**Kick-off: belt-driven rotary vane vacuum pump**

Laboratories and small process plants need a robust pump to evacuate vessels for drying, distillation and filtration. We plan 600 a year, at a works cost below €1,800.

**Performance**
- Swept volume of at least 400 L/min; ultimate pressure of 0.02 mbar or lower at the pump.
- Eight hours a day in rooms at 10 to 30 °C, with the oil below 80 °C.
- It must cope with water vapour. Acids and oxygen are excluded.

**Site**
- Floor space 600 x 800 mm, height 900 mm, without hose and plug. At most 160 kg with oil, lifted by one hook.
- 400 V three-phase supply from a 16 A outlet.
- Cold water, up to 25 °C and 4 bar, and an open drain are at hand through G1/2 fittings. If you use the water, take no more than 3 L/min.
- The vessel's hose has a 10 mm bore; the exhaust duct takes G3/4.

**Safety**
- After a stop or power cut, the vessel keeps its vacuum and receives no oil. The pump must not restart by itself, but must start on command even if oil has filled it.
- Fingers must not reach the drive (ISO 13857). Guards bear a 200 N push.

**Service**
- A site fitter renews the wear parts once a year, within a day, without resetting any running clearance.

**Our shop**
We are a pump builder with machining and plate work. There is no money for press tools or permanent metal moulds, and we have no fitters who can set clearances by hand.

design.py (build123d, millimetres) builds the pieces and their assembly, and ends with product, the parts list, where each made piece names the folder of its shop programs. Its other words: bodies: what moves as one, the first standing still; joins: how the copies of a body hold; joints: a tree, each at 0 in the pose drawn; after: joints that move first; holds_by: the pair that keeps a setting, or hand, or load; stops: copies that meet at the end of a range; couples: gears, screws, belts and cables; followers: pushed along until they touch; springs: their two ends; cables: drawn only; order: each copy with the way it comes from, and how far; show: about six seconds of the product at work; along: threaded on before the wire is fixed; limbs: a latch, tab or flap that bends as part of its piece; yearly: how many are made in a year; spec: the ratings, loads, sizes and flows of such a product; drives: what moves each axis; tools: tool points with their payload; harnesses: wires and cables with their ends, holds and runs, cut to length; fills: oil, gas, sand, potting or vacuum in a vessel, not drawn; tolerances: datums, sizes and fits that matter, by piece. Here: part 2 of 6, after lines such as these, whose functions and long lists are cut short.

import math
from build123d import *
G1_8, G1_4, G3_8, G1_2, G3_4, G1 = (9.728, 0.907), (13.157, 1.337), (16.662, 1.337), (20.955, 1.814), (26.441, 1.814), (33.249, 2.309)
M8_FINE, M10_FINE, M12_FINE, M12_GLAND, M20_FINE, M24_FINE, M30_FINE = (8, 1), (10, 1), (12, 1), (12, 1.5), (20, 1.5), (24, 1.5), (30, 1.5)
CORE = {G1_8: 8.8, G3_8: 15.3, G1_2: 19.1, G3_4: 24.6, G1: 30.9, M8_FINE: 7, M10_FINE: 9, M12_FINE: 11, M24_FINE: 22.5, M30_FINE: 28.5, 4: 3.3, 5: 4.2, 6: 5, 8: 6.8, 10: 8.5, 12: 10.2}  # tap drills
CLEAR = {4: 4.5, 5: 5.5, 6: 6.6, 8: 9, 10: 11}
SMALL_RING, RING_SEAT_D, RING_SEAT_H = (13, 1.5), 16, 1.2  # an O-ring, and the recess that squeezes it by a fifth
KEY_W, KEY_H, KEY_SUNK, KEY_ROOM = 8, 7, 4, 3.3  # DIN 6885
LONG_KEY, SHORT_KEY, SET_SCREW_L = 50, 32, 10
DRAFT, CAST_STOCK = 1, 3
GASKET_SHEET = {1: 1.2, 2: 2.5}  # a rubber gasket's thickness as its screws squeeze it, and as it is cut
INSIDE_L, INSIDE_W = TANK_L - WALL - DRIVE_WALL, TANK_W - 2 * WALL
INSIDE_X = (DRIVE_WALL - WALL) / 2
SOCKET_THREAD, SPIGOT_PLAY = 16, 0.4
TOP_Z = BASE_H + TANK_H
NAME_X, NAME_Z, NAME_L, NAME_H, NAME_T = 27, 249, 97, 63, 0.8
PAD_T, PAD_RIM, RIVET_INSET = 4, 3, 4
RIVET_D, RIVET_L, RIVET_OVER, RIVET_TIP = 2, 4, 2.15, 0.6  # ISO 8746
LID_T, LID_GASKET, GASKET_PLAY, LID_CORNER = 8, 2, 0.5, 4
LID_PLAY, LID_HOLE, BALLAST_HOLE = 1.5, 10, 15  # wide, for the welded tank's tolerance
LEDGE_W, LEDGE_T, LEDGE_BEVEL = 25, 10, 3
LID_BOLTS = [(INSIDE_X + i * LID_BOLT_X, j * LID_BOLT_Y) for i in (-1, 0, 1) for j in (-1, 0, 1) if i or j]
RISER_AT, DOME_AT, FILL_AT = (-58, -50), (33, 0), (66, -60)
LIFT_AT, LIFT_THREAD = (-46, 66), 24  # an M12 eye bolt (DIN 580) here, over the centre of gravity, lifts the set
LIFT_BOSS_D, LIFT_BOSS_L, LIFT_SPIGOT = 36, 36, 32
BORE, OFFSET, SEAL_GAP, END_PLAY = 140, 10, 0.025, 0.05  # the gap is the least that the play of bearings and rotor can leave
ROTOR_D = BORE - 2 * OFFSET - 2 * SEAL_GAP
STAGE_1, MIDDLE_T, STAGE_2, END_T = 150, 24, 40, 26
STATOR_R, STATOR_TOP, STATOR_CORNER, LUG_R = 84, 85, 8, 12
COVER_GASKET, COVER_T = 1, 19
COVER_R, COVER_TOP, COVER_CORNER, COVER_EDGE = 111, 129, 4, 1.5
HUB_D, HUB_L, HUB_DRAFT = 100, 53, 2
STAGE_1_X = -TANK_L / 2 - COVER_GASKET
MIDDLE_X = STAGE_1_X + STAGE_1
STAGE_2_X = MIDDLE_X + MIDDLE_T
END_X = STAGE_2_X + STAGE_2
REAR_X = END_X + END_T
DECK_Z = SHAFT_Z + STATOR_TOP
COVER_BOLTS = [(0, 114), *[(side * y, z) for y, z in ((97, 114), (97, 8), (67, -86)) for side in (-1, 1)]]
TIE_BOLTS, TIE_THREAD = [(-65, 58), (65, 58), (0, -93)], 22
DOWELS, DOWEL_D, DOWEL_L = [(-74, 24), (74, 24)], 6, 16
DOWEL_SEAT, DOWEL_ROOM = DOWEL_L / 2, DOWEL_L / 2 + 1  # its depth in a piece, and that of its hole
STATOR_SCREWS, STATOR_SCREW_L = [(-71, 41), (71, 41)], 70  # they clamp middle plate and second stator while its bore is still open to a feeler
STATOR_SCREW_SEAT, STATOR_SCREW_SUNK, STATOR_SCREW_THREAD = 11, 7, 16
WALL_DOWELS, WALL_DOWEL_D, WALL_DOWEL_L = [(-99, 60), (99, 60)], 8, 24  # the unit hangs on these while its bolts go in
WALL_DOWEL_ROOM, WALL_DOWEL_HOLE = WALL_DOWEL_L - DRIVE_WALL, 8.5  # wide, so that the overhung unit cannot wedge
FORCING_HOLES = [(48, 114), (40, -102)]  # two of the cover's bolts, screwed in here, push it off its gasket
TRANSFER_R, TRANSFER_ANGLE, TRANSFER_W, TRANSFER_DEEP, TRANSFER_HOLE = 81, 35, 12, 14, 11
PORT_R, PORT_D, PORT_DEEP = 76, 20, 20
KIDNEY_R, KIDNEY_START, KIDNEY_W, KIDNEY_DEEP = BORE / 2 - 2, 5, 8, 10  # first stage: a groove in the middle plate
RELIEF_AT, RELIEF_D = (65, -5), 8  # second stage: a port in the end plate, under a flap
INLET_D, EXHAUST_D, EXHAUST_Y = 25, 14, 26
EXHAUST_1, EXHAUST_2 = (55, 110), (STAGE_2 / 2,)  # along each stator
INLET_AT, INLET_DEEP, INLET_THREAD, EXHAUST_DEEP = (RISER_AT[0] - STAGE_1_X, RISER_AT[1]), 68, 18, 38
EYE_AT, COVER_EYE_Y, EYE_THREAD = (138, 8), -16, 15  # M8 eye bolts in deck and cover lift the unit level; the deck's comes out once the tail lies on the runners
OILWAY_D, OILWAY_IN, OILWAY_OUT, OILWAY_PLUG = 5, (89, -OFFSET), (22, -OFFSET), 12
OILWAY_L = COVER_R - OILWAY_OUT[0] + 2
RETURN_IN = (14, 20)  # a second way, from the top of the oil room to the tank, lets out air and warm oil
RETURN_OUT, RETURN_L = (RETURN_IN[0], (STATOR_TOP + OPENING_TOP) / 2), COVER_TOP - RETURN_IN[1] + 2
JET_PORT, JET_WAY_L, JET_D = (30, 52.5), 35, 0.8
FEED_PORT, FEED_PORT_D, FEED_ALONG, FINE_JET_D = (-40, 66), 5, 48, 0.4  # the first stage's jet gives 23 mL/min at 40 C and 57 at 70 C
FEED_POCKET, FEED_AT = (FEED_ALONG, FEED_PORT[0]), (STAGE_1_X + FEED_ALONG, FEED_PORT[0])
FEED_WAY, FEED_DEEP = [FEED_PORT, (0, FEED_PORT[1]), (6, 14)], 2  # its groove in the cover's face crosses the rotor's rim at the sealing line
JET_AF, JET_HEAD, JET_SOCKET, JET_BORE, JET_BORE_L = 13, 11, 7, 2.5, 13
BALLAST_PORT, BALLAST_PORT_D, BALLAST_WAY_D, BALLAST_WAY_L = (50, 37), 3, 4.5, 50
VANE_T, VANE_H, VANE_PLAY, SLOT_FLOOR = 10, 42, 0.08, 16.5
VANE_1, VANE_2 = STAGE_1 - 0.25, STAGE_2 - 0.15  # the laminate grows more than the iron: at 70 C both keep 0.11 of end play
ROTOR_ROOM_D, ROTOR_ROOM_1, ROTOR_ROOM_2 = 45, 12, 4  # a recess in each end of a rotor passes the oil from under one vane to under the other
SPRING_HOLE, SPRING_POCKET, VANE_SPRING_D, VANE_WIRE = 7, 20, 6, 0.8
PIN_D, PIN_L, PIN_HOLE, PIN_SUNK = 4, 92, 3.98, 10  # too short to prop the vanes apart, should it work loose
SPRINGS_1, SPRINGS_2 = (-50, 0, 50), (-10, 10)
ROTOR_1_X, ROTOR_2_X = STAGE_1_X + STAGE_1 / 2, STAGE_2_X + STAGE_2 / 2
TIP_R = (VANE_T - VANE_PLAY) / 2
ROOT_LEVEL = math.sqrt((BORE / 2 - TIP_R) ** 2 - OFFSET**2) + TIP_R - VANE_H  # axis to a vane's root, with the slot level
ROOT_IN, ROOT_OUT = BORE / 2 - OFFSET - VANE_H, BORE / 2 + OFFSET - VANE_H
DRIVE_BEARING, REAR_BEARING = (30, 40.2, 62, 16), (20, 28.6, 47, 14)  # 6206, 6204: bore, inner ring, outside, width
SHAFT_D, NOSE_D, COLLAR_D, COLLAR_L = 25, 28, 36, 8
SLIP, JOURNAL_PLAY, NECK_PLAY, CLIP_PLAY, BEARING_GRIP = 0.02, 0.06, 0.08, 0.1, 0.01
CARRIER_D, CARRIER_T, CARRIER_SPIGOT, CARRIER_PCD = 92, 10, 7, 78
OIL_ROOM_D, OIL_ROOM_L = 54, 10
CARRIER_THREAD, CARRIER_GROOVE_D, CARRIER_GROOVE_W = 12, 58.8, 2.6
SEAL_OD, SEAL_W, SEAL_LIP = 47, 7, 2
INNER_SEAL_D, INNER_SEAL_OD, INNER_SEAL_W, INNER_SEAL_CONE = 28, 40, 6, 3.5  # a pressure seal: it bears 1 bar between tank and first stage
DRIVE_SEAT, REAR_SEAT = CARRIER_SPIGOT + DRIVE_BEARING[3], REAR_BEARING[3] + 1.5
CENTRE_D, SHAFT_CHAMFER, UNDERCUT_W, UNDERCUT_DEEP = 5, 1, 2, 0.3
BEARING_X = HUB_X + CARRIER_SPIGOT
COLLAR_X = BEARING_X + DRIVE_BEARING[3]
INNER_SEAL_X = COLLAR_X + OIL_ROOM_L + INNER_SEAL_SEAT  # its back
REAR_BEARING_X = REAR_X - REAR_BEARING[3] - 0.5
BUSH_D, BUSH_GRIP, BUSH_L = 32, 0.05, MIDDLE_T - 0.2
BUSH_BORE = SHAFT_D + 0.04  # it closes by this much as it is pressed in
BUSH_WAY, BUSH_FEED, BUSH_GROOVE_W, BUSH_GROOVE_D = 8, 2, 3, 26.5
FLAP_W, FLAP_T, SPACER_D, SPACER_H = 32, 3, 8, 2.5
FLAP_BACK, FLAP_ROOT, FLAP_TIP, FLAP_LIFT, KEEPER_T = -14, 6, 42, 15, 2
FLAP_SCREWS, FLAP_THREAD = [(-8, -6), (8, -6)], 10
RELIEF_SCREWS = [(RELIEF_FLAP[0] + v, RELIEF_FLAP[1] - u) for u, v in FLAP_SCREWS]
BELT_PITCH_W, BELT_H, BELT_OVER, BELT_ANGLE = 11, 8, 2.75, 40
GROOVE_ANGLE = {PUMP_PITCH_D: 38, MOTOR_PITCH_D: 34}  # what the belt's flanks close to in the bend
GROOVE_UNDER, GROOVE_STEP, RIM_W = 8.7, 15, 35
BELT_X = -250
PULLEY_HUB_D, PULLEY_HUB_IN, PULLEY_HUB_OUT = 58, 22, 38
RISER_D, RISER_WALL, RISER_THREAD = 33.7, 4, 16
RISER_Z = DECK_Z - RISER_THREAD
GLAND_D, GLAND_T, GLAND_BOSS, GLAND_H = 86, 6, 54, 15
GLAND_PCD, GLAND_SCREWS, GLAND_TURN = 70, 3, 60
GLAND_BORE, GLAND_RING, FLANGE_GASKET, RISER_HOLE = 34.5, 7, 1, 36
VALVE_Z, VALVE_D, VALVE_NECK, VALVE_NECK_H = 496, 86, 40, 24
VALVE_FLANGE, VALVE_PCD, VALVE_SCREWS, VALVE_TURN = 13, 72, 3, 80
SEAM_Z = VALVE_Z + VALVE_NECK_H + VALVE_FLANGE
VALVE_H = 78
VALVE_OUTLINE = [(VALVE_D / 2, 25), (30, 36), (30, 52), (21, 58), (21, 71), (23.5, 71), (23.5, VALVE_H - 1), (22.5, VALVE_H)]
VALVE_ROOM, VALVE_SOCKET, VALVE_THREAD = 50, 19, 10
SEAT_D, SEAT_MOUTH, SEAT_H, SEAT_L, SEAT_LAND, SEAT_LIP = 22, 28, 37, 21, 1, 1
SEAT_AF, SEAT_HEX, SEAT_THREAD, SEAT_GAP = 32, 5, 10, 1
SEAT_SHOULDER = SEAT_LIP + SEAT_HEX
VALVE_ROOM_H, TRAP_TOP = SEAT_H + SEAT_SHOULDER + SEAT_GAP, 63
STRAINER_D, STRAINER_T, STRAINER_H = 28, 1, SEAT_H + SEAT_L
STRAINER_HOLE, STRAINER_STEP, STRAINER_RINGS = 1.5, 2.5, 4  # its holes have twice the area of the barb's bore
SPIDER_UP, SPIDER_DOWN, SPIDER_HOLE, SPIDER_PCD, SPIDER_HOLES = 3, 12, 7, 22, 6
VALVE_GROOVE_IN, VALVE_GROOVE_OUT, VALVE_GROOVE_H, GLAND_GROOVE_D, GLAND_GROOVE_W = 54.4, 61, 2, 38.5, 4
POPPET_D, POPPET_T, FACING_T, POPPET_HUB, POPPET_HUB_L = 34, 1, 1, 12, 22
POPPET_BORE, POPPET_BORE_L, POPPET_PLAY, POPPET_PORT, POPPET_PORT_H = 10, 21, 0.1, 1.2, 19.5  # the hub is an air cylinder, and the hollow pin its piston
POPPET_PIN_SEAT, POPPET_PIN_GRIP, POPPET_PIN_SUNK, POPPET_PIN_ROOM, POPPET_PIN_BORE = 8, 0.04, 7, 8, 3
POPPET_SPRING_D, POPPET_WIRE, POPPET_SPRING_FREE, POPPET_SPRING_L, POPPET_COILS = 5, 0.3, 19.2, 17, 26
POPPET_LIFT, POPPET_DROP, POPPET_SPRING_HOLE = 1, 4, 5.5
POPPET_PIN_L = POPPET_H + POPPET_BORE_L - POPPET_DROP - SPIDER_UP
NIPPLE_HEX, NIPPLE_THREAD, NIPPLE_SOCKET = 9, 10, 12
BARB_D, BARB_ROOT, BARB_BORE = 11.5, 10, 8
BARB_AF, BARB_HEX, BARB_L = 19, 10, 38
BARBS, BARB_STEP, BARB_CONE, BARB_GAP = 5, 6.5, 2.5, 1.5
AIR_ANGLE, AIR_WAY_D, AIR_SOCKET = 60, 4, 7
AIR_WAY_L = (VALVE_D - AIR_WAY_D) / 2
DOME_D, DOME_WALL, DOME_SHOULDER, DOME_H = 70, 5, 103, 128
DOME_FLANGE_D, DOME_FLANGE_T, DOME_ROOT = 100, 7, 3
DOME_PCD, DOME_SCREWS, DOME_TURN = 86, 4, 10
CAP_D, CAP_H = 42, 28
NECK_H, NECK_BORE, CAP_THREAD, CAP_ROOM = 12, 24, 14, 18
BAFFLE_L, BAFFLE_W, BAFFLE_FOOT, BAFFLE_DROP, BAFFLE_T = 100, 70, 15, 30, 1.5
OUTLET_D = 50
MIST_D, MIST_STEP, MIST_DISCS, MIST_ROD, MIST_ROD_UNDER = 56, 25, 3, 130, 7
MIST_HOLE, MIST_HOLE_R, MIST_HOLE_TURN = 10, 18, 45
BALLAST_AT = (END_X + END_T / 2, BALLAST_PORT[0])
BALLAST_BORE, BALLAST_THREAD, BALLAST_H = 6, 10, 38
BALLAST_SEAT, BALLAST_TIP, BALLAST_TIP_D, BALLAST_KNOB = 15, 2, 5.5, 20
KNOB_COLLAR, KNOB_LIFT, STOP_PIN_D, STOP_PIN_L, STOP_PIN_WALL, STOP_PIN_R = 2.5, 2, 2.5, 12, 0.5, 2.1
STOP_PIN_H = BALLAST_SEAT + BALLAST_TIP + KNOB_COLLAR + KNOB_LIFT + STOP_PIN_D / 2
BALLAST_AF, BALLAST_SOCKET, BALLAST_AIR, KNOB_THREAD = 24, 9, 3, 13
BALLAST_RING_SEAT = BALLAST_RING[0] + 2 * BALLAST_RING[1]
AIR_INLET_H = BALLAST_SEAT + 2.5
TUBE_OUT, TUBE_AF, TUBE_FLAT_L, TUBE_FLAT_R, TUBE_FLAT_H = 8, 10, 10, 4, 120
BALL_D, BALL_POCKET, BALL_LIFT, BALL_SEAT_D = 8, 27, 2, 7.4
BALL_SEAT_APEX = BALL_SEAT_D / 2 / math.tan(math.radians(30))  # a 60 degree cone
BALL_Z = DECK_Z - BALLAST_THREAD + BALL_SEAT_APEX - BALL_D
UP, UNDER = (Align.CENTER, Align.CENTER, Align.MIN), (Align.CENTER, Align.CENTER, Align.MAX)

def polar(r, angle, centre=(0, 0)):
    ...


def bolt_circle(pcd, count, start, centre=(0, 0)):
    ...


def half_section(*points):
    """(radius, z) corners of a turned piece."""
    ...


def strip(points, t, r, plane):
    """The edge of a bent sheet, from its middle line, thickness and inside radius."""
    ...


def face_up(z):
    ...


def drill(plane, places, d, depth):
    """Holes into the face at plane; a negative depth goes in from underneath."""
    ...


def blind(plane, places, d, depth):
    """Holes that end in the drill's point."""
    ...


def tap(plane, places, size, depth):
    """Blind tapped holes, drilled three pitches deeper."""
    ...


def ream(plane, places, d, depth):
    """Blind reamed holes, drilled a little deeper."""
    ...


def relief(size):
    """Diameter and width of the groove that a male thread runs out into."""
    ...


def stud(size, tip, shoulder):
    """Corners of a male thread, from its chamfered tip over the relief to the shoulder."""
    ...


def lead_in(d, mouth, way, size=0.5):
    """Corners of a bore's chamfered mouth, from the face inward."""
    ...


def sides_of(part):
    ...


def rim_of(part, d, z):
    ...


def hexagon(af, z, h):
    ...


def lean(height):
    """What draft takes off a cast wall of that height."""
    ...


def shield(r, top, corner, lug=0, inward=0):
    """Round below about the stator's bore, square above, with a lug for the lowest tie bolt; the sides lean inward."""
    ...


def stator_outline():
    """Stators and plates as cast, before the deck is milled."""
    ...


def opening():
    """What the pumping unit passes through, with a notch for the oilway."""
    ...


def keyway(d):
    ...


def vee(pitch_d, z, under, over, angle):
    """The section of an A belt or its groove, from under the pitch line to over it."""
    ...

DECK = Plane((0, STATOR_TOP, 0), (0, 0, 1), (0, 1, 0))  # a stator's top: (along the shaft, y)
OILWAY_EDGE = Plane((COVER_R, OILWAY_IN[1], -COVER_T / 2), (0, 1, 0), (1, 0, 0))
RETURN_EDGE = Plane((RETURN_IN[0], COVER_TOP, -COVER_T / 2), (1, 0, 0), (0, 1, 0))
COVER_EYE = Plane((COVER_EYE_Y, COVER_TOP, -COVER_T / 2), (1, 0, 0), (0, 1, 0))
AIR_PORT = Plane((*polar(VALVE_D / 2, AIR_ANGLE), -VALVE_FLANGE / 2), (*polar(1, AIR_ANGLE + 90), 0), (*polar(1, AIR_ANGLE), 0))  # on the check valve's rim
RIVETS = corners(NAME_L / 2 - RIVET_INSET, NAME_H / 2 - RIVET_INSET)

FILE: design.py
def make_name_pad():
    with BuildPart() as pad:
        with BuildSketch():
            RectangleRounded(NAME_L + 2 * PAD_RIM, NAME_H + 2 * PAD_RIM, 2)
        extrude(amount=PAD_T)
        drill(face_up(PAD_T), RIVETS, RIVET_D, PAD_T)
    return pad.part


def make_nameplate():
    with BuildPart() as plate:
        with BuildSketch():
            RectangleRounded(NAME_L, NAME_H, 1)
        extrude(amount=NAME_T)
        drill(face_up(NAME_T), RIVETS, RIVET_D + 0.5, NAME_T)
    return plate.part


# ---------------------------------------------------------------- lid and exhaust


def gland_screws(centre=(0, 0)):
    return bolt_circle(GLAND_PCD, GLAND_SCREWS, GLAND_TURN, centre)


def dome_screws(centre=(0, 0)):
    return bolt_circle(DOME_PCD, DOME_SCREWS, DOME_TURN, centre)


def make_lid():
    top = face_up(LID_T)
    with BuildPart() as lid:
        with BuildSketch():
            with Locations((INSIDE_X, 0)):
                RectangleRounded(INSIDE_L - 2 * LID_PLAY, INSIDE_W - 2 * LID_PLAY, LID_CORNER)
        extrude(amount=LID_T)
        drill(top, LID_BOLTS, LID_HOLE, LID_T)
        drill(top, [RISER_AT], RISER_HOLE, LID_T)
        drill(top, [DOME_AT], OUTLET_D, LID_T)
        drill(top, [FILL_AT], M24_FINE[0], LID_T)
        drill(top, [BALLAST_AT], BALLAST_HOLE, LID_T)
        drill(top, [LIFT_AT], LIFT_SPIGOT, LID_T)
        drill(top, gland_screws(RISER_AT) + dome_screws(DOME_AT), 5, LID_T)
    return lid.part


def make_lifting_boss():  # its shoulder bears under the lid, and its blind hole keeps the tank shut
    r, spigot = LIFT_BOSS_D / 2, (LIFT_SPIGOT - SPIGOT_PLAY) / 2
    with BuildPart() as boss:
        revolve(half_section((0, -LIFT_BOSS_L), (r, -LIFT_BOSS_L), (r, -LID_T), (spigot, -LID_T), (spigot, -0.5), (spigot - 0.5, 0), (0, 0)), Axis.Z)
        tap(Plane.XY, [(0, 0)], 12, LIFT_THREAD)
    return boss.part


def make_lid_gasket():
    t = GASKET_SHEET[LID_GASKET]
    with BuildPart() as gasket:
        with BuildSketch():
            with Locations((INSIDE_X, 0)):
                RectangleRounded(INSIDE_L - 2 * GASKET_PLAY, INSIDE_W - 2 * GASKET_PLAY, LID_CORNER)
                RectangleRounded(INSIDE_L - 2 * LEDGE_W, INSIDE_W - 2 * LEDGE_W, LID_CORNER, mode=Mode.SUBTRACT)
        extrude(amount=t)
        drill(face_up(t), LID_BOLTS, CLEAR[8], t)
    return gasket.part


def baffle_line():
    x, high, low = BAFFLE_L / 2, -BAFFLE_T / 2, BAFFLE_T / 2 - BAFFLE_DROP
    return [(-x - BAFFLE_FOOT, high), (-x, high), (-x, low), (x, low), (x, high), (x + BAFFLE_FOOT, high)]


def make_splash_baffle():
    with BuildPart() as baffle:
        extrude(strip(baffle_line(), BAFFLE_T, BAFFLE_T, Plane.XZ), BAFFLE_W / 2, both=True)
        drill(Plane.XY, [(0, 0)], CLEAR[6], BAFFLE_DROP)
    return baffle.part


def make_mist_disc():  # holes on one side only; each disc is turned half round against the last
    with BuildPart() as disc:
        Cylinder(MIST_D / 2, BAFFLE_T, align=UP)
        drill(face_up(BAFFLE_T), [(0, 0)], CLEAR[6], BAFFLE_T)
        drill(face_up(BAFFLE_T), [polar(MIST_HOLE_R, k * MIST_HOLE_TURN) for k in (-1, 0, 1)], MIST_HOLE, BAFFLE_T)
    return disc.part


def make_flange_gasket(d, bore, screws):
    t = GASKET_SHEET[FLANGE_GASKET]
    with BuildPart() as gasket:
        Cylinder(d / 2, t, align=UP)
        Hole(bore / 2)
        drill(face_up(t), screws, CLEAR[5], t)
    return gasket.part


def make_dome_gasket():
    return make_flange_gasket(DOME_FLANGE_D, DOME_D - 2 * DOME_WALL, dome_screws())


def make_gland_gasket():
    return make_flange_gasket(GLAND_D, RISER_HOLE, gland_screws())


def dome_section(r, foot, crown, neck, top):
    """A barrel whose shoulder curves in to a neck at the height of crown."""
    with BuildSketch(Plane.XZ) as sketch:
        with BuildLine():
            Polyline((neck, crown), (neck, top), (0, top), (0, foot), (r, foot), (r, DOME_SHOULDER))
            TangentArc((r, DOME_SHOULDER), (neck, crown), tangent=(0, 1))
        make_face()
    return sketch.sketch


def dome_skin(foot, top):
    return dome_section(DOME_D / 2, foot, DOME_H, CAP_D / 2 - 1, top)


def dome_room(foot, top):
    return dome_section(DOME_D / 2 - DOME_WALL, foot, DOME_H - DOME_WALL, NECK_BORE / 2, top)


def make_exhaust_dome():  # neck G1
    r, flange, top = DOME_D / 2, DOME_FLANGE_D / 2, DOME_H + NECK_H
    with BuildPart() as dome:
        revolve(dome_skin(0, top), Axis.Z)
        revolve(half_section((0, 0), (flange, 0), (flange, DOME_FLANGE_T - 0.5), (flange - 0.5, DOME_FLANGE_T), (0, DOME_FLANGE_T)), Axis.Z)
        fillet(rim_of(dome, DOME_D, DOME_FLANGE_T), DOME_ROOT)
        revolve(half_section(*stud(G1, top, DOME_H), (r, DOME_H), (r, top)), Axis.Z, mode=Mode.SUBTRACT)
        revolve(dome_room(0, top), Axis.Z, mode=Mode.SUBTRACT)
        drill(face_up(DOME_FLANGE_T), dome_screws(), CLEAR[5], DOME_FLANGE_T)
    return dome.part


def make_exhaust_cap():  # G1 below
    r = CAP_D / 2
    with BuildPart() as cap:
        revolve(half_section((0, 0), (r - 1, 0), (r, 1), (r, CAP_H, 2), (0, CAP_H)), Axis.Z)
        Hole(G3_4[0] / 2)
        drill(Plane.XY, [(0, 0)], G1[0], -CAP_THREAD)
        drill(Plane.XY, [(0, 0)], CORE[G1], -CAP_ROOM)
    return cap.part


# ---------------------------------------------------------------- pumping unit


def carrier_screws():
    return bolt_circle(CARRIER_PCD, 4, 45)


def back_screws():
    return bolt_circle(CARRIER_PCD, 4, 0)


def cover_outline():
    return shield(COVER_R, COVER_TOP, COVER_CORNER)


def hub_skin():
    """Corners of the drive cover's hub, from its end to the flange."""
    end, r = -COVER_T - HUB_L, HUB_D / 2 - HUB_DRAFT
    return [(r - 1, end), (r, end + 1), (HUB_D / 2, -COVER_T, 5), (HUB_D / 2 + 8, -COVER_T)]


def hub_bore():
    """Corners of the bearing's seat (H7), the oil room, the inner seal's seat (H8) and the shaft's passage."""
    end, room, neck = -COVER_T - HUB_L, OIL_ROOM_D / 2, DRIVE_BEARING[0] / 2
    seat, floor, back = end + DRIVE_SEAT, end + DRIVE_SEAT + OIL_ROOM_L, INNER_SEAL_X - STAGE_1_X
    return [*lead_in(DRIVE_BEARING[2], end, 1, 1), (DRIVE_BEARING[2] / 2, seat), (room, seat), (room, floor),
            *lead_in(INNER_SEAL_OD, floor, 1), (INNER_SEAL_OD / 2, back), (neck, back), (neck, 0)]


def feed_grooves():
    """They lead the fine jet's oil past the first rotor's face and the vanes' ends to its recess, and so under the vanes."""
    grooves = []
    for start, end in zip(FEED_WAY, FEED_WAY[1:]):
        with BuildSketch(mode=Mode.PRIVATE) as sketch:
            SlotCenterPoint((Vector(start) + Vector(end)) / 2, end, FEED_PORT_D)
        grooves.append(sketch.sketch)
    return grooves


def make_drive_cover():
    """Its ground face, at z = 0, closes the first stage."""
    end = -COVER_T - HUB_L
    with BuildPart() as cover:
        extrude(cover_outline(), -COVER_T)
        draft(sides_of(cover), Plane.YX, DRAFT)
        fillet(cover.edges().group_by(Axis.Z)[0], COVER_EDGE)
        Hole(HUB_D / 2)
        revolve(half_section(*hub_skin(), (HUB_D / 2 + 8, 0), *hub_bore()[::-1]), Axis.Z)
        tap(face_up(end), carrier_screws(), 6, -CARRIER_THREAD)
        drill(Plane.XY, COVER_BOLTS + TIE_BOLTS, CLEAR[10], COVER_T)
        drill(Plane.XY, TIE_BOLTS, RING_SEAT_D, RING_SEAT_H)  # O-rings keep the outside air from the stator's joint
        blind(Plane.XY, WALL_DOWELS, WALL_DOWEL_HOLE, WALL_DOWEL_ROOM)
        drill(Plane.XY, FORCING_HOLES, 10, COVER_T)
        tap(COVER_EYE, [(0, 0)], 8, EYE_THREAD)
        blind(Plane.XY, DOWELS, DOWEL_D, DOWEL_ROOM)
        drill(Plane.XY, [OILWAY_IN, RETURN_OUT], OILWAY_D, COVER_T / 2)  # oil from the tank floods bearing and seals, and rises back to it
        for edge, length in ((OILWAY_EDGE, OILWAY_L), (RETURN_EDGE, RETURN_L)):
            blind(edge, [(0, 0)], CORE[10], length)
            drill(edge, [(0, 0)], 10, OILWAY_PLUG)
        drill(face_up(end), [OILWAY_OUT, RETURN_IN], OILWAY_D, end + COVER_T / 2)
        for groove in feed_grooves():
            extrude(groove, FEED_DEEP, dir=(0, 0, -1), mode=Mode.SUBTRACT)
    return cover.part


def make_cover_gasket():  # hard fibre, which bears the bolts' full 9 MPa and keeps the unit rigid; it goes on with jointing compound
    t = COVER_GASKET
    with BuildPart() as gasket:
        extrude(cover_outline(), t, dir=(0, 0, 1))
        extrude(opening(), t, dir=(0, 0, 1), mode=Mode.SUBTRACT)
        drill(face_up(t), COVER_BOLTS + FORCING_HOLES, CLEAR[10], t)
        drill(face_up(t), WALL_DOWELS, CLEAR[WALL_DOWEL_D], t)
    return gasket.part


def make_seal_carrier():  # its spigot holds the bearing's outer ring
    r, spigot, groove, lip = CARRIER_D / 2, DRIVE_BEARING[2] / 2 - 0.03, CARRIER_GROOVE_D / 2, SEAL_OD / 2 - 4
    low, high = ((CARRIER_SPIGOT + side * CARRIER_GROOVE_W) / 2 for side in (-1, 1))
    with BuildPart() as carrier:
        revolve(half_section((lip, -CARRIER_T), (r - 1, -CARRIER_T), (r, 1 - CARRIER_T), (r, 0), (spigot, 0),
                             (spigot, low), (groove, low), (groove, high), (spigot, high), (spigot, CARRIER_SPIGOT - 0.5), (spigot - 0.5, CARRIER_SPIGOT),
                             (OIL_ROOM_D / 2, CARRIER_SPIGOT), (SEAL_OD / 2, 0), (SEAL_OD / 2, SEAL_LIP - CARRIER_T), (lip, SEAL_LIP - CARRIER_T)), Axis.Z)
        drill(Plane.XY, carrier_screws(), CLEAR[6], CARRIER_T)
        drill(Plane.XY, back_screws(), 5, CARRIER_T)
    return carrier.part


def transfer(r, side):
    """A place on the way between the stages: side 1 leaves the first, -1 enters the second."""
    return polar(r, 90 - side * TRANSFER_ANGLE, (0, -OFFSET))


def make_block(length, taper):
    """A casting of the pumping unit with its deck milled; one that is moulded flat tapers along the shaft."""
    with BuildPart() as block:
        extrude(stator_outline(), length, taper=taper)
        split(bisect_by=DECK, keep=Keep.BOTTOM)
    return block.part


def exhaust_ports(along):
    return [(x, EXHAUST_Y) for x in along]


def flap_screws(along):
    return [(x + u, v) for x in along for u, v in FLAP_SCREWS]


def make_stator(length, taper, ports, side):
    with BuildPart() as stator:
        add(make_block(length, taper))
        drill(face_up(length), [(0, -OFFSET)], BORE, length)  # honed
        blind(face_up(length), DOWELS, DOWEL_D, DOWEL_ROOM)
        blind(Plane.XY, DOWELS, DOWEL_D, -DOWEL_ROOM)
        drill(DECK, exhaust_ports(ports), EXHAUST_D, EXHAUST_DEEP)
        tap(DECK, flap_screws(ports), 5, FLAP_THREAD)
        blind(face_up(length if side > 0 else 0), [transfer(PORT_R, side)], PORT_D, side * PORT_DEEP)  # the bore cuts this port open
    return stator.part


def ball_pockets(places):
    """Tapped holes in a deck, each with room for a check ball and its spring."""
    drill(DECK, places, M10_FINE[0], BALLAST_THREAD + 2)
    drill(DECK, places, CORE[M10_FINE], BALL_POCKET)


def make_first_stator():
    with BuildPart() as stator:
        add(make_stator(STAGE_1, 0, EXHAUST_1, 1))
        tap(Plane.XY, TIE_BOLTS, 10, -TIE_THREAD)
        tap(face_up(STAGE_1), TIE_BOLTS, 10, TIE_THREAD)
        tap(face_up(STAGE_1), STATOR_SCREWS, 6, STATOR_SCREW_THREAD)
        tap(DECK, [EYE_AT], 8, EYE_THREAD)
        ball_pockets([FEED_POCKET])
        drill(Plane.XY, [FEED_PORT], FEED_PORT_D, -FEED_ALONG)
        drill(DECK, [INLET_AT], G1[0], INLET_THREAD)  # G1
        drill(DECK, [INLET_AT], CORE[G1], INLET_THREAD + 2 * G1[1])
        drill(DECK, [INLET_AT], INLET_D, INLET_DEEP)
    return stator.part


def make_second_stator():
    with BuildPart() as stator:
        add(make_stator(STAGE_2, DRAFT, EXHAUST_2, -1))
        drill(face_up(STAGE_2), TIE_BOLTS, CLEAR[10], STAGE_2)
        drill(face_up(STAGE_2), STATOR_SCREWS, CLEAR[6], STAGE_2)
        drill(face_up(STAGE_2), STATOR_SCREWS, STATOR_SCREW_SEAT, STATOR_SCREW_SUNK)
    return stator.part


def make_side_plate(t, bore):
    with BuildPart() as plate:
        add(make_block(t, DRAFT))
        drill(face_up(t), [(0, 0)], bore, t)
        drill(face_up(t), TIE_BOLTS, CLEAR[10], t)
    return plate.part


def transfer_groove():
    """It runs over the sealing line, from the first stage's outlet to the second's inlet."""
    with BuildSketch() as sketch:
        with BuildLine(mode=Mode.PRIVATE):
            way = CenterArc((0, -OFFSET), TRANSFER_R, 90 - TRANSFER_ANGLE, 2 * TRANSFER_ANGLE)
        SlotArc(way, TRANSFER_W)
    return sketch.sketch


def kidney_groove():
    """It follows the bore's edge, from where the first stage's cell is largest to the outlet."""
    with BuildSketch() as sketch:
        with BuildLine(mode=Mode.PRIVATE):
            way = CenterArc((0, -OFFSET), KIDNEY_R, KIDNEY_START, 90 - TRANSFER_ANGLE - KIDNEY_START)
        SlotArc(way, KIDNEY_W)
    return sketch.sketch


def degassing_groove():
    """From the first rotor's recess to the transfer groove: the second stage draws the air from the bush's oil before the vanes get it."""
    with BuildSketch() as sketch:
        SlotCenterPoint(transfer((TRANSFER_R + ROTOR_ROOM_D / 2 + OFFSET) / 2, 1), transfer(TRANSFER_R, 1), KIDNEY_W)
    return sketch.sketch


def make_middle_plate():
    with BuildPart() as plate:
        add(make_side_plate(MIDDLE_T, BUSH_D))
        chamfer(rim_of(plate, BUSH_D, MIDDLE_T), 0.3)
        drill(face_up(MIDDLE_T), DOWELS, DOWEL_D, MIDDLE_T)  # these dowels pass into both stators
        drill(face_up(MIDDLE_T), STATOR_SCREWS, CLEAR[6], MIDDLE_T)
        extrude(transfer_groove(), TRANSFER_DEEP, dir=(0, 0, 1), mode=Mode.SUBTRACT)
        extrude(kidney_groove(), KIDNEY_DEEP, dir=(0, 0, 1), mode=Mode.SUBTRACT)
        extrude(degassing_groove(), KIDNEY_DEEP, dir=(0, 0, 1), mode=Mode.SUBTRACT)
        drill(face_up(MIDDLE_T), [transfer(TRANSFER_R, -1)], TRANSFER_HOLE, MIDDLE_T)
        drill(Plane.YZ.offset(-STATOR_R), [(0, MIDDLE_T / 2)], BUSH_WAY, -STATOR_R)  # oil to the bush, on the side without grooves
    return plate.part


def make_middle_bush():
    r, h = (BUSH_D + BUSH_GRIP) / 2, BUSH_L / 2
    with BuildPart() as bush:
        revolve(half_section((r - 0.3, -h), (r, 1 - h), (r, h), *lead_in(BUSH_BORE, h, -1), *lead_in(BUSH_BORE, -h, 1)[::-1]), Axis.Z)
        Cylinder(BUSH_GROOVE_D / 2, BUSH_GROOVE_W, mode=Mode.SUBTRACT)  # a ring of oil seals the stages from each other
        drill(Plane.YZ.offset(BUSH_D), [(0, 0)], BUSH_FEED, BUSH_D)
    return bush.part


BALL_HOLES = [(END_T / 2, port[0]) for port in (BALLAST_PORT, JET_PORT)]
BALL_WAYS = list(zip(BALL_HOLES, (BALLAST_WAY_L, JET_WAY_L)))


def make_end_plate():  # ballast air and oil each come in from the deck, past a sprung ball
    back = face_up(END_T)
    with BuildPart() as plate:
        add(make_side_plate(END_T, SHAFT_D))
        drill(back, [(0, 0)], REAR_BEARING[2], REAR_SEAT)  # H7; the outer ring floats
        chamfer(rim_of(plate, REAR_BEARING[2], END_T), 0.5)
        drill(back, [RELIEF_AT], RELIEF_D, END_T)
        tap(back, RELIEF_SCREWS, 5, FLAP_THREAD)
        blind(Plane.XY, DOWELS, DOWEL_D, -DOWEL_ROOM)
        ball_pockets(BALL_HOLES)
        for place, depth in BALL_WAYS:
            blind(DECK, [place], BALLAST_WAY_D, depth)
        drill(Plane.XY, [BALLAST_PORT, JET_PORT], BALLAST_PORT_D, -END_T / 2)
    return plate.part


def ball_seat():
    """Corners of the threaded foot of jet and ballast tube, from the apex of the ball's cone to the shoulder."""
    return [(0, BALL_SEAT_APEX), (BALL_SEAT_D / 2, 0), *stud(M10_FINE, 0, BALLAST_THREAD)]


def make_jet(orifice):  # its ball opens at 0.12 bar, so that no oil runs into a pump that stands
    top = face_up(BALLAST_THREAD + JET_HEAD)
    with BuildPart() as jet:
        add(hexagon(JET_AF, BALLAST_THREAD, JET_HEAD))
        revolve(half_section(*ball_seat(), (0, BALLAST_THREAD)), Axis.Z)
        Hole(orifice / 2)
        tap(top, [(0, 0)], M8_FINE, JET_SOCKET)
        blind(top, [(0, 0)], JET_BORE, JET_BORE_L)
    return jet.part


def make_oil_jet():  # feeds the second stage
    return make_jet(JET_D)


def make_fine_oil_jet():  # feeds the first stage
    return make_jet(FINE_JET_D)


def make_rotor(stage, springs, room):  # its outer edges seal, and stay sharp
    r, h, recess = ROTOR_D / 2, stage / 2 - END_PLAY, ROTOR_ROOM_D / 2
    with BuildPart() as rotor:
        revolve(half_section((recess, room - h), (recess, -h), (r, -h), (r, h), (recess, h), (recess, h - room),
                             *lead_in(SHAFT_D, h - room, -1), *lead_in(SHAFT_D, room - h, 1)[::-1]), Axis.Z)
        with BuildSketch():
            add(keyway(SHAFT_D))
            with PolarLocations(SLOT_FLOOR, 2):
                Rectangle(r, VANE_T, align=(Align.MIN, Align.CENTER))
        extrude(amount=h, both=True, mode=Mode.SUBTRACT)
        drill(Plane.YZ.offset(r), [(0, z) for z in springs], SPRING_HOLE, ROTOR_D)
    return rotor.part


def make_first_rotor():
    return make_rotor(STAGE_1, SPRINGS_1, ROTOR_ROOM_1)


def make_second_rotor():
    return make_rotor(STAGE_2, SPRINGS_2, ROTOR_ROOM_2)


def make_vane(length, springs):
    with BuildPart() as vane:
        with BuildSketch(Plane.YZ):
            with BuildLine():
                Polyline((-TIP_R, VANE_H - TIP_R), (-TIP_R, 0), (TIP_R, 0), (TIP_R, VANE_H - TIP_R))
                ThreePointArc((TIP_R, VANE_H - TIP_R), (0, VANE_H), (-TIP_R, VANE_H - TIP_R))
            make_face()
        extrude(amount=length / 2, both=True)
        drill(Plane.XY, [(x, 0) for x in springs], SPRING_HOLE, -SPRING_POCKET)
        ream(Plane.XY, [(x, 0) for x in springs], PIN_HOLE, -SPRING_POCKET - PIN_SUNK)  # one vane of each pair carries the pins
    return vane.part


def make_long_vane():
    return make_vane(VANE_1, SPRINGS_1)


def make_short_vane():
    return make_vane(VANE_2, SPRINGS_2)


def make_ring(bore, d, t):
    with BuildPart() as ring:
        Cylinder(d / 2, t, align=UP)
        Hole(bore / 2)
    return ring.part


def make_first_vane_spring():
    return make_ring(VANE_SPRING_D - 2 * VANE_WIRE, VANE_SPRING_D, 2 * (ROOT_LEVEL + SPRING_POCKET))


def make_second_vane_spring():
    return make_ring(VANE_SPRING_D - 2 * VANE_WIRE, VANE_SPRING_D, ROOT_IN + ROOT_OUT + 2 * SPRING_POCKET)


def make_guide_pin():  # keeps a vane spring straight; the end in the vane is knurled
    with BuildPart() as pin:
        Cylinder(PIN_D / 2, PIN_L, align=UP)
        chamfer(pin.edges().filter_by(GeomType.CIRCLE), 0.5)
    return pin.part


# Keys: place along the shaft, shaft diameter, length, turn about the shaft from the top.
SHAFT_KEYS = [(BELT_X + (PULLEY_HUB_IN - PULLEY_HUB_OUT) / 2, NOSE_D, LONG_KEY, 0), (ROTOR_1_X, SHAFT_D, LONG_KEY, 0), (ROTOR_2_X, SHAFT_D, SHORT_KEY, 90)]
DRIVE_CLIP, REAR_CLIP = (28.6, 1.5, 3.5, 5, 4.2), (19, 1.2, 2.6, 4, 3.6)  # DIN 471: groove, thickness, width, lug, gap
SHAFT_START, NOSE_END, NECK_END, SHAFT_END = BELT_X - PULLEY_HUB_OUT, BELT_X + PULLEY_HUB_IN, STAGE_1_X - 0.5, REAR_X + 4
SEAL_LEAD = [(DRIVE_BEARING[0] / 2 - 0.4, NOSE_END), (DRIVE_BEARING[0] / 2 + 0.15, NOSE_END + 2.5)]  # a cone that leads the seal's lip on
INNER_SEAL_LEAD = [(SHAFT_D / 2 + 0.15, NECK_END), (INNER_SEAL_D / 2 + 0.15, NECK_END - INNER_SEAL_CONE)]

# Ground lengths: diameter, from, to.
SHAFT_SEATS = [
    (NOSE_D - SLIP, SHAFT_START, NOSE_END),  # pulley
    (DRIVE_BEARING[0] + BEARING_GRIP, NOSE_END, COLLAR_X),  # seal and drive bearing, k5
    (INNER_SEAL_D, COLLAR_X + COLLAR_L, NECK_END),  # inner seal
    (SHAFT_D - SLIP, NECK_END, MIDDLE_X - 1),  # first rotor
    (SHAFT_D - JOURNAL_PLAY, MIDDLE_X - 1, STAGE_2_X + 1),  # middle bush
    (SHAFT_D - SLIP, STAGE_2_X + 1, END_X - 1),  # second rotor
    (SHAFT_D - NECK_PLAY, END_X - 1, REAR_BEARING_X),  # through the end plate
    (REAR_BEARING[0] + BEARING_GRIP, REAR_BEARING_X, SHAFT_END),  # rear bearing, k5
]

# Circlip grooves, and undercuts that let the grinding wheel run out: diameter, from, to.
SHAFT_GROOVES = [
    (NOSE_D - 2 * UNDERCUT_DEEP, NOSE_END - UNDERCUT_W, NOSE_END),
    (DRIVE_CLIP[0], BEARING_X - DRIVE_CLIP[1] - CLIP_PLAY, BEARING_X),
    (DRIVE_BEARING[0] - 2 * UNDERCUT_DEEP, COLLAR_X - UNDERCUT_W, COLLAR_X),
    (INNER_SEAL_D - 2 * UNDERCUT_DEEP, COLLAR_X + COLLAR_L, COLLAR_X + COLLAR_L + UNDERCUT_W),
    (SHAFT_D - 2 * UNDERCUT_DEEP, NECK_END, NECK_END + UNDERCUT_W),
    (REAR_BEARING[0] - 2 * UNDERCUT_DEEP, REAR_BEARING_X, REAR_BEARING_X + UNDERCUT_W),
    (REAR_CLIP[0], REAR_BEARING_X + REAR_BEARING[3], REAR_BEARING_X + REAR_BEARING[3] + REAR_CLIP[1] + CLIP_PLAY),
]


def key_seat(z, d, turn):
    """The floor of a keyway in the shaft; its x runs along the shaft."""
    return Plane((*polar(d / 2 - KEY_SUNK, 90 + turn), z), (0, 0, 1), (*polar(1, 90 + turn), 0))


def make_pump_shaft():
    centre = CENTRE_D / 2 / math.tan(math.radians(30))
    with BuildPart() as shaft:
        for d, start, end in (*SHAFT_SEATS, (COLLAR_D, COLLAR_X, COLLAR_X + COLLAR_L)):
            with Locations((0, 0, start)):
                Cylinder(d / 2, end - start, align=UP)
        chamfer(rim_of(shaft, SHAFT_SEATS[0][0], SHAFT_START) + rim_of(shaft, SHAFT_SEATS[-1][0], SHAFT_END), SHAFT_CHAMFER)
        revolve(half_section(*SEAL_LEAD, (COLLAR_D, NOSE_END)), Axis.Z, mode=Mode.SUBTRACT)
        revolve(half_section(*INNER_SEAL_LEAD, (COLLAR_D, NECK_END)), Axis.Z, mode=Mode.SUBTRACT)
        for d, start, end in SHAFT_GROOVES:
            revolve(half_section((d / 2, start), (COLLAR_D, start), (COLLAR_D, end), (d / 2, end)), Axis.Z, mode=Mode.SUBTRACT)
        for z, way in ((SHAFT_START, 1), (SHAFT_END, -1)):
            revolve(half_section((0, z), (CENTRE_D / 2, z), (0, z + way * centre)), Axis.Z, mode=Mode.SUBTRACT)
        for z, d, length, turn in SHAFT_KEYS:
            with BuildSketch(key_seat(z, d, turn)):
                SlotOverall(length, KEY_W)
            extrude(amount=KEY_H, mode=Mode.SUBTRACT)
        drill(Plane.YZ.offset(SHAFT_D), [(0, ROTOR_1_X + z) for z in SPRINGS_1], SPRING_HOLE, 2 * SHAFT_D)
        drill(Plane.XZ.offset(SHAFT_D), [(0, ROTOR_2_X + z) for z in SPRINGS_2], SPRING_HOLE, 2 * SHAFT_D)
    return shaft.part


def make_exhaust_flap():
    with BuildPart() as flap:
        with BuildSketch():
            with Locations((0, (FLAP_BACK + FLAP_TIP) / 2)):
                RectangleRounded(FLAP_W, FLAP_TIP - FLAP_BACK, 4)
        extrude(amount=FLAP_T)
        drill(face_up(FLAP_T), FLAP_SCREWS, SPACER_D, FLAP_T)
    return flap.part


def make_flap_spacer():  # the screw is tightened on this, and not on the rubber
    return make_ring(CLEAR[5], SPACER_D, SPACER_H)


def keeper_line():
    knee = (FLAP_ROOT - FLAP_T, KEEPER_T / 2)
    return [(FLAP_BACK, KEEPER_T / 2), knee, polar(FLAP_TIP - FLAP_ROOT, FLAP_LIFT, knee)]


def make_flap_keeper():  # clamps the flap and limits its lift
    with BuildPart() as keeper:
        extrude(strip(keeper_line(), KEEPER_T, KEEPER_T, Plane.YZ), FLAP_W / 2, both=True)
        drill(face_up(KEEPER_T), FLAP_SCREWS, CLEAR[5], KEEPER_T)
    return keeper.part


# ---------------------------------------------------------------- gas ballast

BALLAST_TUBE_L = BALLAST_THREAD + TOP_Z - DECK_Z + TUBE_OUT
BALL_SPRING_D, BALL_WIRE, BALL_SPRING_FREE, BALL_COILS = 6.8, 0.4, 17, 8
BALL_SPRING_L = BALL_Z - math.sqrt(BALL_D**2 - (BALL_SPRING_D - 2 * BALL_WIRE) ** 2) / 2 - (DECK_Z - BALL_POCKET)
KNOB_SPRING_D, KNOB_WIRE, KNOB_SPRING_FREE, KNOB_SPRING_L, KNOB_COILS = 12, 1.2, 17, 10, 3.5
KNOB_STEM, KNOB_H, KNOB_COLLAR_D, KNOB_NECK_D, KNOB_NECK_END = BALLAST_H + KNOB_SPRING_L - BALLAST_SEAT - BALLAST_TIP, 9, 6.6, 4, 12


def make_ballast_tube():
    r = M12_FINE[0] / 2
    with BuildPart() as tube:
        revolve(half_section(*ball_seat(), (r, BALLAST_THREAD), (r, BALLAST_TUBE_L - 0.7), (r - 0.7, BALLAST_TUBE_L), (0, BALLAST_TUBE_L)), Axis.Z)
        Hole(BALLAST_BORE / 2)
        with BuildSketch(Plane.XZ):
            with Locations(*[(side * (TUBE_AF / 2 + TUBE_FLAT_R), TUBE_FLAT_H) for side in (-1, 1)]):
                SlotCenterToCenter(TUBE_FLAT_L, 2 * TUBE_FLAT_R, rotation=90)
        extrude(amount=r, both=True, mode=Mode.SUBTRACT)  # spanner flats
    return tube.part


def make_ballast_body():
    with BuildPart() as body:
        add(hexagon(BALLAST_AF, 0, BALLAST_H))
        Hole(BALLAST_AIR / 2)
        tap(Plane.XY, [(0, 0)], M12_FINE, -BALLAST_SOCKET)
        drill(Plane.XY, [(0, 0)], BALLAST_RING_SEAT, -RING_SEAT_H)  # for the O-ring on the lid
        drill(face_up(BALLAST_H), [(0, 0)], CORE[M8_FINE], BALLAST_H - BALLAST_SEAT)
        drill(face_up(BALLAST_H), [(0, 0)], M8_FINE[0], KNOB_THREAD)
        drill(Plane.XZ.offset(BALLAST_AF / 2), [(0, AIR_INLET_H)], BALLAST_AIR, BALLAST_AF)  # air inlets
        drill(Plane.XZ, [(0, STOP_PIN_H)], STOP_PIN_D, BALLAST_AF / 2)
    return body.part


def make_ballast_knob():
    r, collar, neck, top = BALLAST_KNOB / 2, KNOB_COLLAR_D / 2, KNOB_NECK_D / 2, KNOB_STEM + KNOB_H
    with BuildPart() as knob:
        revolve(half_section((0, 0), (collar, 0), (collar, KNOB_COLLAR), (neck, KNOB_COLLAR), (neck, KNOB_NECK_END), *stud(M8_FINE, KNOB_NECK_END, KNOB_STEM),
                             (r - 1, KNOB_STEM), (r, KNOB_STEM + 1), (r, top - 1), (r - 1, top), (0, top)), Axis.Z)  # knurled rim
    return knob.part


def make_ballast_tip():
    with BuildPart() as tip:
        Cylinder(BALLAST_TIP_D / 2, BALLAST_TIP, align=UP)
    return tip.part


def make_knob_spring():  # its 21 to 29 N on the thread keep the knob where it is set
    return make_ring(KNOB_SPRING_D - 2 * KNOB_WIRE, KNOB_SPRING_D, KNOB_SPRING_L)


def make_ball_spring():
    return make_ring(BALL_SPRING_D - 2 * BALL_WIRE, BALL_SPRING_D, BALL_SPRING_L)


# ---------------------------------------------------------------- inlet stack

RISER_L = VALVE_Z + RISER_THREAD - RISER_Z


def make_riser():  # G1 at both ends
    r, bore, thread = RISER_D / 2, RISER_D / 2 - RISER_WALL, G1[0] / 2
    with BuildPart() as riser:
        revolve(half_section((bore, 0), (thread - 1.5, 0), (thread, 1.5), (thread, RISER_THREAD), (r, RISER_THREAD + 1),
                             (r, RISER_L - RISER_THREAD - 1), (thread, RISER_L - RISER_THREAD), (thread, RISER_L - 1.5), (thread - 1.5, RISER_L), (bore, RISER_L)), Axis.Z)
    return riser.part


def make_riser_flange():
    r, boss, bore, groove = GLAND_D / 2, GLAND_BOSS / 2, GLAND_BORE / 2, GLAND_GROOVE_D / 2
    low, high = GLAND_RING - GLAND_GROOVE_W / 2, GLAND_RING + GLAND_GROOVE_W / 2
    with BuildPart() as flange:
        revolve(half_section((bore, 0), (r, 0), (r, GLAND_T, 1), (boss, GLAND_T, 2), (boss, GLAND_H - 3), (boss - 5, GLAND_H), (bore, GLAND_H),
                             (bore, high), (groove, high), (groove, low), (bore, low)), Axis.Z)
        drill(face_up(GLAND_T), gland_screws(), CLEAR[5], GLAND_T)
    return flange.part


def valve_screws(centre=(0, 0)):
    return bolt_circle(VALVE_PCD, VALVE_SCREWS, VALVE_TURN, centre)


def spider_holes():
    """The air way takes the place of the first."""
    return bolt_circle(SPIDER_PCD, SPIDER_HOLES, AIR_ANGLE)[1:]


def valve_joint():
    """The base's spigot and joint face, from the top outward."""
    r, spigot = VALVE_D / 2, VALVE_ROOM / 2 - 0.05
    return [(spigot - 0.5, SPIDER_UP), (spigot, SPIDER_UP - 0.5), (spigot, 0), (r - 0.5, 0), (r, -0.5)]


def make_check_valve_base():  # G1
    r, neck, low = VALVE_D / 2, VALVE_NECK / 2, VALVE_Z - SEAM_Z
    with BuildPart() as base:
        revolve(half_section((0, low), (neck - 1, low), (neck, low + 1), (neck, -VALVE_FLANGE, 1), (r - 1, -VALVE_FLANGE), (r, 1 - VALVE_FLANGE),
                             *valve_joint()[::-1], (0, SPIDER_UP)), Axis.Z)
        with BuildSketch():
            Circle(VALVE_GROOVE_OUT / 2)
            Circle(VALVE_GROOVE_IN / 2, mode=Mode.SUBTRACT)
        extrude(amount=-VALVE_GROOVE_H, mode=Mode.SUBTRACT)
        drill(face_up(low), [(0, 0)], G1[0], -VALVE_SOCKET)
        drill(face_up(low), [(0, 0)], CORE[G1], low + SPIDER_DOWN)
        ream(face_up(SPIDER_UP), [(0, 0)], POPPET_PIN_SEAT, POPPET_PIN_ROOM)
        tap(AIR_PORT, [(0, 0)], G1_8, AIR_SOCKET)  # G1/8
        blind(AIR_PORT, [(0, 0)], AIR_WAY_D, AIR_WAY_L)  # from the air valve to the poppet's pin
        drill(face_up(SPIDER_UP), spider_holes(), SPIDER_HOLE, SPIDER_UP + SPIDER_DOWN)
        drill(Plane.XY, valve_screws(), CLEAR[6], VALVE_FLANGE)
    return base.part


def make_check_valve_housing():  # G3/8
    r = VALVE_D / 2
    with BuildPart() as housing:
        revolve(half_section((0, 0), (r - 0.5, 0), (r, 0.5), *VALVE_OUTLINE, (0, VALVE_H)), Axis.Z)
        Hole(CORE[G3_8] / 2)
        drill(Plane.XY, [(0, 0)], VALVE_ROOM, -VALVE_ROOM_H)
        chamfer(rim_of(housing, VALVE_ROOM, 0), 0.5)
        drill(face_up(VALVE_ROOM_H), [(0, 0)], M30_FINE[0], -SEAT_THREAD)
        drill(Plane.XY, [(0, 0)], CORE[M30_FINE], -STRAINER_H - STRAINER_T)
        drill(Plane.XY, [(0, 0)], SEAT_D, -TRAP_TOP)  # holds what the strainer catches
        drill(face_up(VALVE_H), [(0, 0)], G3_8[0], NIPPLE_SOCKET)
        tap(Plane.XY, valve_screws(), 6, -VALVE_THREAD)
    return housing.part


def seat_lip():
    return [(SEAT_MOUTH / 2 + SEAT_LAND, 0), (SEAT_MOUTH / 2 + SEAT_LAND, SEAT_LIP)]


def seat_nose():
    """Corners from the tip that clamps the strainer, over the thread to the hexagon."""
    return [(relief(M30_FINE)[0] / 2, SEAT_L), *stud(M30_FINE, SEAT_SHOULDER + SEAT_THREAD, SEAT_SHOULDER)]


def make_valve_seat():  # goes in with sealing tape, and comes out for the strainer to be cleaned
    with BuildPart() as seat:
        add(hexagon(SEAT_AF, SEAT_LIP, SEAT_HEX))
        revolve(half_section((0, SEAT_L), *seat_nose(), *seat_lip()[::-1], (0, 0)), Axis.Z)
        Hole(SEAT_D / 2)
        chamfer(rim_of(seat, SEAT_D, 0), (SEAT_MOUTH - SEAT_D) / 2)
    return seat.part


def make_inlet_strainer():  # keeps chips and broken glass from the valve's seat and the vanes
    with BuildPart() as strainer:
        with BuildSketch():
            Circle(STRAINER_D / 2)
            for ring in range(STRAINER_RINGS + 1):
                with PolarLocations(ring * STRAINER_STEP, max(1, 6 * ring)):
                    Circle(STRAINER_HOLE / 2, mode=Mode.SUBTRACT)
        extrude(amount=STRAINER_T)
    return strainer.part


def make_poppet_pin():
    r, spigot, top = (POPPET_BORE - POPPET_PLAY) / 2, (POPPET_PIN_SEAT + POPPET_PIN_GRIP) / 2, POPPET_PIN_L
    with BuildPart() as pin:
        revolve(half_section((0, -POPPET_PIN_SUNK), (spigot - 0.3, -POPPET_PIN_SUNK), (spigot, 1 - POPPET_PIN_SUNK), (spigot, 0), (r, 0), (r, top - 0.5), (r - 0.5, top), (0, top)), Axis.Z)
        Hole(POPPET_PIN_BORE / 2)
        drill(face_up(top), [(0, 0)], POPPET_SPRING_HOLE, POPPET_SPRING_L - POPPET_DROP)
    return pin.part


def make_poppet():  # a spring carries it, so that it costs no vacuum; at a stop, air in its hub shuts it with up to 6 N
    r, hub, top = POPPET_D / 2, POPPET_HUB / 2, POPPET_HUB_L + POPPET_T
    with BuildPart() as poppet:
        revolve(half_section((0, 0), (hub, 0), (hub, POPPET_HUB_L, 1), (r, POPPET_HUB_L), (r, top), (0, top)), Axis.Z)
        drill(Plane.XY, [(0, 0)], POPPET_BORE, -POPPET_BORE_L)
        drill(Plane.XZ.offset(hub), [(0, POPPET_PORT_H)], POPPET_PORT, POPPET_HUB)  # the air goes on through these to vent the pump
    return poppet.part


def make_poppet_spring():
    return make_ring(POPPET_SPRING_D - 2 * POPPET_WIRE, POPPET_SPRING_D, POPPET_SPRING_L)


def make_poppet_facing():
    with BuildPart() as facing:
        Cylinder(POPPET_D / 2, FACING_T, align=UP)
    return facing.part


def barb_cones():
    """The slope of each barb, from the tip inward."""
    return [[(BARB_ROOT / 2, z), (BARB_D / 2, z - BARB_CONE)] for z in (BARB_HEX + BARB_L - k * BARB_STEP for k in range(BARBS))]


def make_hose_barb():  # G3/8, for hose of 10 bore
    r, root, tip = BARB_D / 2, BARB_ROOT / 2, BARB_HEX + BARB_L
    last = tip - BARBS * BARB_STEP
    ribs = [p for low, high in barb_cones() for p in (low, high, (r, low[1] - BARB_STEP + BARB_GAP), (root, low[1] - BARB_STEP + BARB_GAP))]
    with BuildPart() as barb:
        add(hexagon(BARB_AF, 0, BARB_HEX))
        revolve(half_section((0, -NIPPLE_THREAD), *stud(G3_8, -NIPPLE_THREAD, 0), (0, 0)), Axis.Z)
        revolve(half_section((0, tip), *ribs, (root, last), (r, last), (r, BARB_HEX), (0, BARB_HEX)), Axis.Z)
        Hole(BARB_BORE / 2)
    return barb.part


# ---------------------------------------------------------------- belt drive and guard


def belt_grooves(pitch_d):
    return [vee(pitch_d, side * GROOVE_STEP / 2, GROOVE_UNDER, BELT_OVER + 1, GROOVE_ANGLE[pitch_d]) for side in (1, -1)]


def hub_side(z):
    """A corner on the pump pulley's hub, which has draft both ways from the spokes."""
    return (PULLEY_HUB_D / 2 - lean(abs(z)), z)
